# Shipping box for one 200 mm wafer on a film frame

## Who and why
- Dicing houses send out single wafers, each taped to a film frame. They need a hinged, stackable box for one framed wafer, supplied with its frame.
- It is a cheap product, reused for a few trips. Volume is 50,000 a year.

## Must fit
- Wafer: 200 mm diameter, 0.725 mm thick, 53 g, on tape about 0.1 mm thick under the frame.
- Customers' tape mounters, saws and cassettes take frames 276 mm across four flats, with a bore of 250 to 252, an outside diameter of 296 to 298 and a thickness of up to 3 mm. Two locating notches lie 60.4 and 63.5 mm either side of the middle of one flat.
- Frame flat within 0.3 mm, for taping.

## Targets
- Open on the bench: within 720 x 360 x 35 mm.
- Ten loaded boxes stack within 210 mm, with no load on the wafers.
- Empty box with frame: 350 g at most, as it flies.
- Shut, the frame slides 1.2 mm at most either way and has no vertical play.
- At least 3 mm clear above the wafer; nothing touches the tape below it.
- A gloved hand opens it with 5 to 20 N at a corner, and shuts it with 50 N at most at any one place.
- 20 openings without a broken hinge.

## Surroundings
- Cleanroom use, then road and air freight, bagged in a cushioned carton; -20 to 55 °C.
- Washed in deionised water; must not shed particles.
- Surface resistance 10^4 to 10^11 ohms.

## Maker
- A packaging firm with injection and blow moulding, foam conversion, thermoforming, die cutting, routing, welding and clean washing. Stampings, machined parts, sheet and resins are bought in.

**Design reasoning**

## What the wafer can and cannot bear

The wafer hangs on tape, so only the frame may carry load. Three cases size the box:

- **Stack.** At the mass limit a loaded box is 350 + 53 = 403 g. Nine on the lowest weigh 9 × 0.403 × 9.81 = 36 N; I take 40 N.
- **Transit.** The frame must be clamped, not just enclosed, or it rattles.
- **Hands.** Up to 50 N at one place to shut, and 5 to 20 N at a corner to open.

## Choices that set the layout

| Question | Chosen | Alternative, and why it loses |
|---|---|---|
| Shell | One thermoformed sheet with its own hinge | Injection-moulded in the open state: 0.647 × 0.320 m at 30 MPa needs 6.2 MN of clamping, a press of over 600 tonnes. In polypropylene at 1.5 mm, 0.24 m² weighs about 325 g, so it saves no mass |
| Frame | Plastic, 2.5 mm | Steel, 1.2 mm: 16,500 mm² × 1.2 × 7.9 g/cm³ = 156 g, against 68 g |
| Clamping | Pads formed in the lid | Foam ring: another piece, which sheds particles and holds wash water |
| Lock | Snap beads | Friction between drafted walls: they part as soon as the lid lifts |
| Stacking | Lugs in the lid's corners | Flat roof: the next box's finger wells land on it inside the walls, and it presses on the frame |

## Seating the frame without touching the tape

The base's pocket is 278.4 mm square at its crest and drafts inwards by 3°. Six millimetres down, at the frame's land, it leaves 0.9 mm a side over the 276 mm flats. The flats also limit turning to about 1°.

Inside a diameter of 255 the floor is sunk 1.5 mm, so tape and wafer hang free. A ring channel and four diagonal channels, 3.5 mm below the land, let air under the tape so that suction doesn't hold it. The diagonal channels run past the frame's edge and end in finger wells, 5 mm below the frame. The wells' undersides are 0.5 mm above the bench, more than the floor gives when the frame is clamped, so the box stands on its flange.

## Clamping where the ring is widest

The ring is 12.5 mm wide at its flats but 23 mm on the diagonals, so four arc pads go there. After draft and blends they bear between diameters of about 262 and 286 mm. Each is longer than the 36 mm channel beneath it is wide, so it presses the ring onto land on both sides.

The pads are 4.1 mm high. The shut roof is 11.8 mm above the base's flange and the frame's top is at 8.0, so they overlap the frame by 0.3 mm. Roof and floor give by that much. I estimate a clamp of 9 N on the bare frame and 12 N on the taped one.

Over the wafer the lid has a recess of 243 mm diameter. Its face is at 13.3 mm and the wafer's at 6.3, which leaves 7 mm.

## Shutting, and peeling open again

The lid's wall slides over the base's rim with 0.25 mm of play a side. Eight beads, two on each side and 26 mm long, stand 1.05 mm out of the rim and snap about 0.7 mm past the lid's wall into grooves. They lead in at 25° to the wall and hold at 35°. Shutting one bead takes an estimated 30 N. The lid's flange stops on the base's shoulder, 0.1 mm past the snapped position.

The flanges then stand 2.6 mm apart. The base's thumb notches are 123 mm from the middle and the lid's 96 mm, so each notch exposes the other half's flange to a finger.

## A hinge that curls instead of creasing

A web 10 mm wide and 0.25 mm thick curls into a half circle of radius 10/π = 3.18 mm. Its strain is 0.25/(2 × 3.18) = 3.9%, about PET's yield. At the full 1 mm the same curl would strain 16%.

The half circle needs 6.4 mm between the sheet's mid-planes, but the shut flanges give only 3.6. A 2.8 mm bank on the lid's edge makes up the rest. Without it, a half circle that fits between the flanges would strain 0.25/3.6 = 6.9%.

## Carrying the stack round the wafer

L-shaped lugs rise 11 mm from the roof, close to the lid's walls, and locate in hollow ledges under the next box. In the lowest box the load runs through lug, wall, shoulder and flange to the bench; in the others it goes from the shoulder over the rim to the ledges, and so to the lugs below. Each added box raises the stack by 17.5 mm. Ribs 4 mm deep stiffen the roof along its sides.

## Materials and making at 50,000 a year

| Piece | Material | Process | What it asks of the shape |
|---|---|---|---|
| Clamshell | PET, static-draining grade, 1.2 mm sheet | Vacuum-formed lying open, sheared to size, routed at corners and notches, coined at the hinge with warm bars, folded | One skin with hollow forms; 3° of draft or more; blended edges; a flat trim line round each half. The sheet must spring off the beads and grooves, its undercuts |
| Frame | PPS-GF40, static-draining grade | Injection-moulded from a central sprue through four equal spokes, which are routed off the bore | Even 2.5 mm wall, 1° of draft, 0.6 mm edge radii |

Forming suits a large, thin shell and needs only a one-sided aluminium tool. The mean formed wall is 1.0 mm. Our former doesn't hold a thinner wall within tolerance, which costs mass. Sheet and resin are bought; there are no bought components.

## Order of assembly

1. Form, trim and coin the shell; wash it and fold it once.
2. Mould, degate and wash the frame; check its flatness.
3. Lower the frame into the pocket. The customer adds tape and wafer.
4. Press the lid shut round the rim, bead by bead.

## Check against the brief

| Target | Verdict |
|---|---|
| Frame interfaces | Met: bore 251, outside 297, flats 276, 2.5 mm thick, notches at 60.4 and 63.5 |
| Frame flat within 0.3 mm | To be tested on mouldings |
| Open size | Met: 647 x 320 x 30 mm, within 720 x 360 x 35 |
| Stack height | Met: 24.8 + 9 × 17.5 = 182 mm, of 210 |
| No stack load on wafers | To be tested: the load path avoids them, but the sheet may creep at 55 °C |
| 350 g | **Missed**: shell 0.238 m² × 1.0 mm × 1.33 g/cm³ = 316 g, plus frame 68 g, is 384 g. Nine loaded boxes then weigh 39 N, still within the 40 N taken for the stack |
| Sliding, vertical play | Nominally 0.9 mm a side, of 1.2, and a 0.3 mm overlap, of which the snaps' play takes 0.07. Not shown with forming tolerances and heat, which have to be worked out. Loss of clamp in warm storage to be tested |
| Clear above wafer | Met with the lid unpressed: 7 mm, against 3 |
| Tape untouched | Not shown: 1.5 mm nominal at rest, less the tape's sag under the wafer, still to be calculated; to be tested in transit |
| Road and air freight | To be tested in the carton: the 12 N clamp is about 10 times the weight of frame and wafer |
| Opening, 5 to 20 N | To be tested: estimate 16 to 23 N, so it may miss. The beads must stand out less, to bring the whole range under 20 N |
| Shutting, 50 N | To be tested: estimate 30 N a bead |
| 20 openings | To be tested, above all at -20 °C |
| -20 to 55 °C | To be tested; PET softens near 70 °C |
| Washing, particles | Bare plastics, no foam or coating; to be tested |
| Surface resistance | To be tested on formed and moulded pieces |
| Cheap | Not costed; pieces and tools to be priced before release |

Before release, the clamshell must be formed from 1.0 mm sheet, which brings the shell to about 316/1.2 = 263 g and the box to 263 + 68 = 331 g, to be confirmed by weighing formed shells. Our former must be brought to hold that wall, and clamp, snaps and stack must be worked out again, as the thinner shell is less stiff. The model doesn't have this change yet: it still shows the shell as formed from 1.2 mm sheet.

A firm press on the middle of the lid can reach the wafer. This stays open: the roof must be made stiffer there, which the model doesn't show yet.

I accept these trade-offs:
- The pads suit a 2.5 mm frame only. A taped 1.2 mm steel frame fits the pocket but has 0.9 mm of vertical play.
- The hinge doesn't hold the lid part open. Laid right back, the lid rests on its lugs, lifts the hinge and tilts the base by about 3°.

design.py (build123d, millimetres) builds the pieces and their assembly, and ends with product, the parts list, where each made piece names the folder of its shop programs. Its other words: joins: how the copies of a body hold; lifted: off the floor for this move; flexible: thin and springy; stops: copies that meet at the end of a range; order: each copy with the way it comes from, and how far; show: about six seconds of the product at work; bends: pressed aside as the other moves; limbs: a latch, tab or flap that bends as part of its piece; carries: the load of its use; yearly: how many are made in a year; spec: the ratings, loads, sizes and flows of such a product.

FILE: design.py
import functools
import math

from build123d import *


FRAME_BORE, FRAME_D, FRAME_FLATS, FRAME_T = 251, 297, 276, 2.5
VEE_AT, STEP_AT, NOTCH_ROOT, NOTCH_FLANK, NOTCH_R = 60.4, 63.5, 123, 30, 1
DIMPLE_D, DIMPLE_ANGLE = 14, 57
DIMPLE_DEPTH, DIMPLE_EDGE_R, DIMPLE_ROOT_R, FRAME_DRAFT, FRAME_EDGE_R = 0.4, 0.2, 0.5, 1, 0.6
RING_MID = (FRAME_BORE + FRAME_D) / 4

# Clamshell: sizes are those of the inside face, and each half's heights count from its flange
SHEET = 1
WIDTH, FRONT, REAR, FRONT_R, REAR_R = 320, 164, 154, 22, 17
THUMB_R, MOUTH_R, BASE_THUMBS, LID_THUMBS = 10, 2, 123, 96
RIM, RIM_R, RIM_H = 295.5, 32, 11.5
RIM_DRAFT, DRAFT, PAD_DRAFT, STEP_DRAFT = 3, 5, 10, 30
CREST_BLEND, BLEND, FLOOR_BLEND, STEP_BLEND, PLAN_R = 2.5, 2, 1.7, 1.4, 3
BLOCK = 30  # each half is shaped on a block, which is then shelled

# Lock: two beads on each side of the rim snap 0.7 into grooves in the lid's wall; a corner peels open with about 20 N
RIM_PLAY, SNAP_PLAY, FLANGE_GAP = 0.25, 0.05, 0.1
SNAP, SNAP_H, SNAP_PITCH, SNAP_LENGTH, SNAP_W, SNAP_LEAD, SNAP_HOLD = 1.05, 3.8, 126, 26, 0.4, 25, 35

# Base
SHOULDER, SHOULDER_H, SHOULDER_DRAFT = 305, 2.5, 20
SEAT, SEAT_R, SEAT_ROOT_R = FRAME_FLATS + 2.4, 25, 1  # for a film frame 200, with 0.9 a side at the foot of the wall
LAND_H, SOCKET_DEPTH, SOCKET_W = 5.5, 1.8, 17
FLOOR_D, FLOOR_DEPTH, FLOOR_DRAFT = FRAME_BORE + 4, 1.5, 45
DISC_D, CHANNEL_D, CHANNEL_W, CHANNEL_DEPTH = 124, 164, 36, 3.5
WELL_FROM, WELL_TO, WELL_W, WELL_DEPTH = 121, 148, 28, 1.5

# Lid
ROOF_H = 9.2
RECESS_D, RECESS_DEPTH = 243, 1.5
PAD_W, PAD_ARC = 17, 31
PRELOAD = 0.3  # by which roof and floor give on the bare frame; its tape adds 0.1
PAD_H = SHOULDER_H + FLANGE_GAP + ROOF_H - LAND_H - FRAME_T + PRELOAD
RIB_AT, RIB_LENGTH, RIB_W, RIB_DEPTH = 137.5, 126, 12, 4
LUG_FROM, LUG_R, LUG_DEPTH = 106, 20, 11

# Hinge: a coined web. The base's shoulder and a bank on the lid give it room to curl into a half circle, clear of the bench
OPEN = 120
WEB, WEB_W, WEB_TAPER = 0.25, 10, 0.5  # folded shut it strains 3.9%
BANK_W, BANK_R = 3.4, 1.5
CURL_R = WEB_W / math.pi
BANK_H = 2 * CURL_R - SHEET - SHOULDER_H - FLANGE_GAP
OPEN_R = WEB_W / math.radians(180 - OPEN)
HINGE_LENGTH = WIDTH - 2 * REAR_R

# The halves' places, from the lid's end of the web
LID_AT = Location((0, WEB_TAPER + REAR, BANK_H + SHEET / 2), 180)
BASE_AT = Pos(0, -WEB_TAPER - REAR, SHEET / 2)
FOLD = Location((0, 0, OPEN_R), (OPEN - 180, 0, 0)) * Pos(0, 0, -OPEN_R)


def tan(degrees):
    return math.tan(math.radians(degrees))


def drafted(outline, z, height, angle):
    """The outline drawn up or down from the level z, narrowing by the angle."""
    with BuildPart() as form:
        extrude(Pos(0, 0, z) * outline.sketch, height, dir=(0, 0, 1))
    start = Plane((0, 0, z), z_dir=(0, 0, height))
    return [s.draft(s.faces().filter_by(Plane.XY, reverse=True), start, angle) for s in form.solids()]


def level(edges, z):
    """The edges that lie on the level z."""
    return edges.filter_by_position(Axis.Z, z - 0.001, z + 0.001)


def emboss(body, outline, z, height, angle, blend, far_blend=None):
    """Raises or sinks a drafted form on the level z, and blends both edges of its wall."""
    add(drafted(outline, z, height, angle), mode=Mode.ADD if height > 0 else Mode.SUBTRACT)
    edges = body.edges(Select.LAST)
    far = level(edges, z + height)
    fillet(edges - far, blend)
    fillet(far, far_blend or blend)


def skin(half):
    """Shells the block, open at its sides and bottom, to one sheet."""
    offset(amount=-SHEET, openings=half.faces().filter_by(lambda face: min(v.Z for v in face.vertices()) < 1 - BLOCK))


def flange(rear, thumbs):
    """Trimmed outline of one half, with two thumb notches in its front edge."""
    with BuildSketch() as outline:
        with Locations((0, (rear - FRONT) / 2)):
            Rectangle(WIDTH, FRONT + rear)
        fillet(outline.vertices().group_by(Axis.Y)[0], FRONT_R)
        fillet(outline.vertices().group_by(Axis.Y)[-1], REAR_R)
        with GridLocations(2 * thumbs, 0, 2, 1), Locations((0, -FRONT)):
            Circle(THUMB_R, mode=Mode.SUBTRACT)
        fillet(outline.vertices().filter_by(lambda v: abs(math.hypot(abs(v.X) - thumbs, v.Y + FRONT) - THUMB_R) < 0.01), MOUTH_R)
    return outline.sketch


def corner_ells(width):
    """Four round-ended Ls in the corners: the stacking lugs, or their sockets."""
    with BuildSketch() as ell:
        with BuildLine():
            FilletPolyline((RIB_AT, LUG_FROM), (RIB_AT, RIB_AT), (LUG_FROM, RIB_AT), radius=LUG_R)
            offset(amount=width / 2)
        make_face()
    with BuildSketch() as ells:
        with PolarLocations(0, 4):
            add(ell.sketch)
    return ells


def snap_beads(grow):
    """The beads, over the level of the shoulder: a long ramp above leads the lid on, and a steep one below holds it."""
    crest, depth = RIM / 2 - SNAP_H * tan(RIM_DRAFT) + SNAP + grow, 1.25 * SNAP
    lead, hold = depth / tan(SNAP_LEAD), depth / tan(SNAP_HOLD)
    with BuildPart() as bead:
        with BuildSketch(Plane.YZ):
            Rectangle(SNAP_LENGTH, SNAP_W)
        with BuildSketch(Plane.YZ.offset(-depth)), Locations((0, (lead - hold) / 2)):
            Rectangle(SNAP_LENGTH + 2 * lead, SNAP_W + lead + hold)
        loft(ruled=True)
    with BuildPart() as beads:
        with Locations((0, 0, SNAP_H)), PolarLocations(crest, 4), GridLocations(0, SNAP_PITCH, 1, 2):
            add(bead.part)
    return beads.part


def pocket_floor():
    """The relief that the base keeps under its seat."""
    with BuildPart() as floor:
        Box(WIDTH, WIDTH, 2 * LAND_H)

        # From below, the corner ledges are sockets for the next box's lugs
        emboss(floor, corner_ells(SOCKET_W), LAND_H, SOCKET_DEPTH, STEP_DRAFT, FLOOR_BLEND)

        # The frame lies on the land, and tape and wafer hang free over the sunk middle
        with BuildSketch(mode=Mode.PRIVATE) as middle:
            Circle(FLOOR_D / 2)
        emboss(floor, middle, LAND_H, -FLOOR_DEPTH, FLOOR_DRAFT, CREST_BLEND)

        # Channels let air under the tape
        with BuildSketch(mode=Mode.PRIVATE) as channels:
            Circle(CHANNEL_D / 2)
            with PolarLocations(0, 2, 45, 180):
                SlotCenterToCenter(2 * WELL_TO, CHANNEL_W)
            fillet(channels.vertices().sort_by_distance((0, 0))[:8], PLAN_R)
            Circle(DISC_D / 2, mode=Mode.SUBTRACT)
        emboss(floor, channels, LAND_H, -CHANNEL_DEPTH, STEP_DRAFT, FLOOR_BLEND)

        # Finger wells under the frame; they end short of the bench, so that a stack bears on the flange
        with BuildSketch(mode=Mode.PRIVATE) as wells:
            with PolarLocations((WELL_FROM + WELL_TO) / 2, 4, 45):
                SlotCenterToCenter(WELL_TO - WELL_FROM, WELL_W)
        emboss(floor, wells, LAND_H - CHANNEL_DEPTH, -WELL_DEPTH, STEP_DRAFT, STEP_BLEND)
    return floor.part


@functools.cache
def base_half():
    with BuildPart() as base:
        extrude(flange(REAR, BASE_THUMBS), -BLOCK)
        with BuildSketch(mode=Mode.PRIVATE) as shoulder:
            RectangleRounded(SHOULDER, SHOULDER, RIM_R + (SHOULDER - RIM) / 2)
        emboss(base, shoulder, 0, SHOULDER_H, SHOULDER_DRAFT, BLEND, STEP_BLEND)
        with BuildSketch(mode=Mode.PRIVATE) as rim:
            RectangleRounded(RIM, RIM, RIM_R)
        emboss(base, rim, SHOULDER_H, RIM_H - SHOULDER_H, RIM_DRAFT, BLEND, CREST_BLEND)

        # The seat's wall locates the frame's flats, and rises straight to the rim's crest
        with BuildSketch(mode=Mode.PRIVATE) as seat:
            RectangleRounded(SEAT, SEAT, SEAT_R)
        add(drafted(seat, RIM_H, -RIM_H, RIM_DRAFT)[0] - pocket_floor(), mode=Mode.SUBTRACT)
        edges = base.edges(Select.LAST)
        fillet(level(edges, RIM_H), CREST_BLEND)
        fillet(edges - level(edges, RIM_H), SEAT_ROOT_R)

        # The sheet, with its hollow snap beads
        block, on_shoulder = base.part, Pos(0, 0, SHOULDER_H)
        skin(base)
        add(on_shoulder * snap_beads(0) - block)
        add(on_shoulder * snap_beads(-SHEET), mode=Mode.SUBTRACT)
    return base.part


@functools.cache
def lid_half():
    with BuildPart() as lid:
        extrude(flange(REAR - BANK_W, LID_THUMBS), -BLOCK)
        with BuildSketch(mode=Mode.PRIVATE) as cavity:
            RectangleRounded(RIM + 2 * RIM_PLAY, RIM + 2 * RIM_PLAY, RIM_R + RIM_PLAY)
        emboss(lid, cavity, 0, -ROOF_H, RIM_DRAFT, BLEND)

        # Room over a wafer 200
        with BuildSketch(mode=Mode.PRIVATE) as recess:
            Circle(RECESS_D / 2)
        emboss(lid, recess, -ROOF_H, -RECESS_DEPTH, STEP_DRAFT, STEP_BLEND)

        # The pads press the frame onto the base's land
        with BuildSketch(mode=Mode.PRIVATE) as pads:
            with BuildLine(mode=Mode.PRIVATE):
                arc = CenterArc((0, 0), RING_MID, 45 - PAD_ARC / 2, PAD_ARC)
            with PolarLocations(0, 4):
                SlotArc(arc, PAD_W)
        emboss(lid, pads, -ROOF_H, PAD_H, PAD_DRAFT, BLEND)

        # Stiffening ribs along the sides, stacking lugs in the corners
        with BuildSketch(mode=Mode.PRIVATE) as ribs:
            with PolarLocations(RIB_AT, 4):
                SlotOverall(RIB_LENGTH, RIB_W, rotation=90)
        emboss(lid, ribs, -ROOF_H, -RIB_DEPTH, DRAFT, BLEND)
        emboss(lid, corner_ells(RIB_W), -ROOF_H, -LUG_DEPTH, DRAFT, BLEND)

        # The sheet, with its snap grooves
        block, turned_over = lid.part, Location((0, 0, FLANGE_GAP), (180, 0, 0))
        skin(lid)
        add(turned_over * snap_beads(SNAP_PLAY + SHEET) & block)
        add(turned_over * snap_beads(SNAP_PLAY), mode=Mode.SUBTRACT)
    return lid.part


def bank(length):
    """The step that rises from the web to the lid's flange."""
    foot, top = (BANK_W / 2 + side * BANK_H / 2 * tan(STEP_DRAFT) for side in (-1, 1))
    with BuildPart() as step:
        with BuildSketch(Plane.YZ.shift_origin((0, WEB_TAPER, 0))):
            with BuildLine():
                FilletPolyline((0, 0), (foot, 0), (top, BANK_H), (BANK_W, BANK_H), radius=BANK_R)
            trace(line_width=SHEET)
        extrude(amount=length / 2, both=True)
    return step.part


def make_clamshell():
    """Lid, hinge and base in one sheet. It is formed lying open, and then its web is coined and folded."""
    with BuildPart() as clamshell:
        with BuildSketch(Plane.XZ):
            Rectangle(HINGE_LENGTH, WEB)
        revolve(axis=Axis((0, 0, OPEN_R), (-1, 0, 0)), revolution_arc=180 - OPEN)
        with BuildSketch(Plane.YZ, FOLD * Rot(0, 0, 180) * Plane.YZ.location):
            Polygon((0, WEB / 2), (0, -WEB / 2), (WEB_TAPER, -SHEET / 2), (WEB_TAPER, SHEET / 2), align=None)
        extrude(amount=HINGE_LENGTH / 2, both=True)
        add([bank(HINGE_LENGTH), LID_AT * lid_half(), FOLD * BASE_AT * base_half()])
    return clamshell.part


def make_frame():
    depth = FRAME_D / 2 - NOTCH_ROOT
    spread = depth * tan(NOTCH_FLANK)
    with BuildPart() as frame:
        with BuildSketch(mode=Mode.PRIVATE) as ring:
            Circle(FRAME_D / 2)
            Rectangle(FRAME_FLATS, FRAME_FLATS, mode=Mode.INTERSECT)
            with Locations((NOTCH_ROOT, -VEE_AT)):
                Polygon((0, 0), (depth, -spread), (depth, spread), align=None, mode=Mode.SUBTRACT)
            with Locations((NOTCH_ROOT, STEP_AT)):
                Polygon((0, 0), (depth, -spread), (depth, depth), (0, depth), align=None, mode=Mode.SUBTRACT)
            fillet(ring.vertices(), NOTCH_R)
            Circle(FRAME_BORE / 2, mode=Mode.SUBTRACT)
        add(drafted(ring, 0, FRAME_T, FRAME_DRAFT))
        fillet(frame.faces().filter_by(Plane.XY).edges(), FRAME_EDGE_R)
        with BuildSketch(mode=Mode.PRIVATE) as dimple:
            with PolarLocations(RING_MID, 1, DIMPLE_ANGLE):
                Circle(DIMPLE_D / 2)
        emboss(frame, dimple, FRAME_T, -DIMPLE_DEPTH, STEP_DRAFT, DIMPLE_EDGE_R, DIMPLE_ROOT_R)
    return frame.part


if __name__ == "__main__":
    assembly = Compound(children=[
        Location((0, 0, SHEET)) * (FOLD * BASE_AT).inverse() * make_clamshell(),  # Clamshell-1
        Location((0, 0, SHEET + LAND_H)) * make_frame(),  # Frame-1
    ])

product = {
    "name": "Vacuum-formed film frame wafer shipper, 200 mm",
    "yearly": 50000,
    "pieces": {
        "Clamshell": {"folder": "clamshell", "material": "PET", "finish": "black plastic", "flexible": True},
        "Frame": {"folder": "frame", "material": "PPS-GF40", "finish": "#6e7072 plastic"},
    },
    "joins": [["Frame-1", "Clamshell-1", "rests"]],
    # The lid turns from shut to lying flat; over the last 45 degrees the hinge is lifted off the bench.
    "limbs": [{"name": "lid", "of": "Clamshell-1", "box": [[-WIDTH, -WEB_W / 2, -BLOCK], [WIDTH, 2 * WIDTH, BANK_H + SHEET]],
               "at": [0, REAR + WEB_TAPER + (OPEN_R - CURL_R) / tan(OPEN / 2), SHEET / 2 + CURL_R],
               "axis": [1, 0, 0], "range": [OPEN - 180, OPEN], "lifted": True}],
    # Roof and floor give, and press the pads on the taped frame with about 12 N; the lid's wall springs over the beads
    "bends": [["lid", "Frame-1"], ["lid", "Clamshell-1"]],
    "stops": [{"joint": "lid", "at": OPEN, "between": ["lid", "Clamshell-1"]}],  # the lid's flange on the shoulder, just past the snap
    "order": [{"put": ["Clamshell-1"]}, {"put": ["Frame-1"], "from": [0, 0, 1], "travel": 30}],
    "show": [{"move": {"lid": OPEN}, "seconds": 2.5}, {"move": {"lid": OPEN}, "seconds": 1}, {"move": {"lid": 0}, "seconds": 2.5}],
    "carries": [{"on": ["Frame-1"], "newtons": 0.6}],  # wafer and tape, which hang in the frame
    "spec": {"wafer": 200, "range_c": [-20, 55], "celsius": [-20, 55], "use": "cleanroom, shipped by vehicle in a carton",
             "mates": [["Frame-1", "film frame 200"], ["Clamshell-1", "frame slots 200"]],
             "loads": [{"joint": "lid", "newtons": 50},  # a hand presses the snaps shut, one after another
                       {"on": "Clamshell-1", "newtons": 40, "way": [0, 0, -1], "at": [(RIM + SEAT) / 4, 0, SHEET + RIM_H]}]},
}
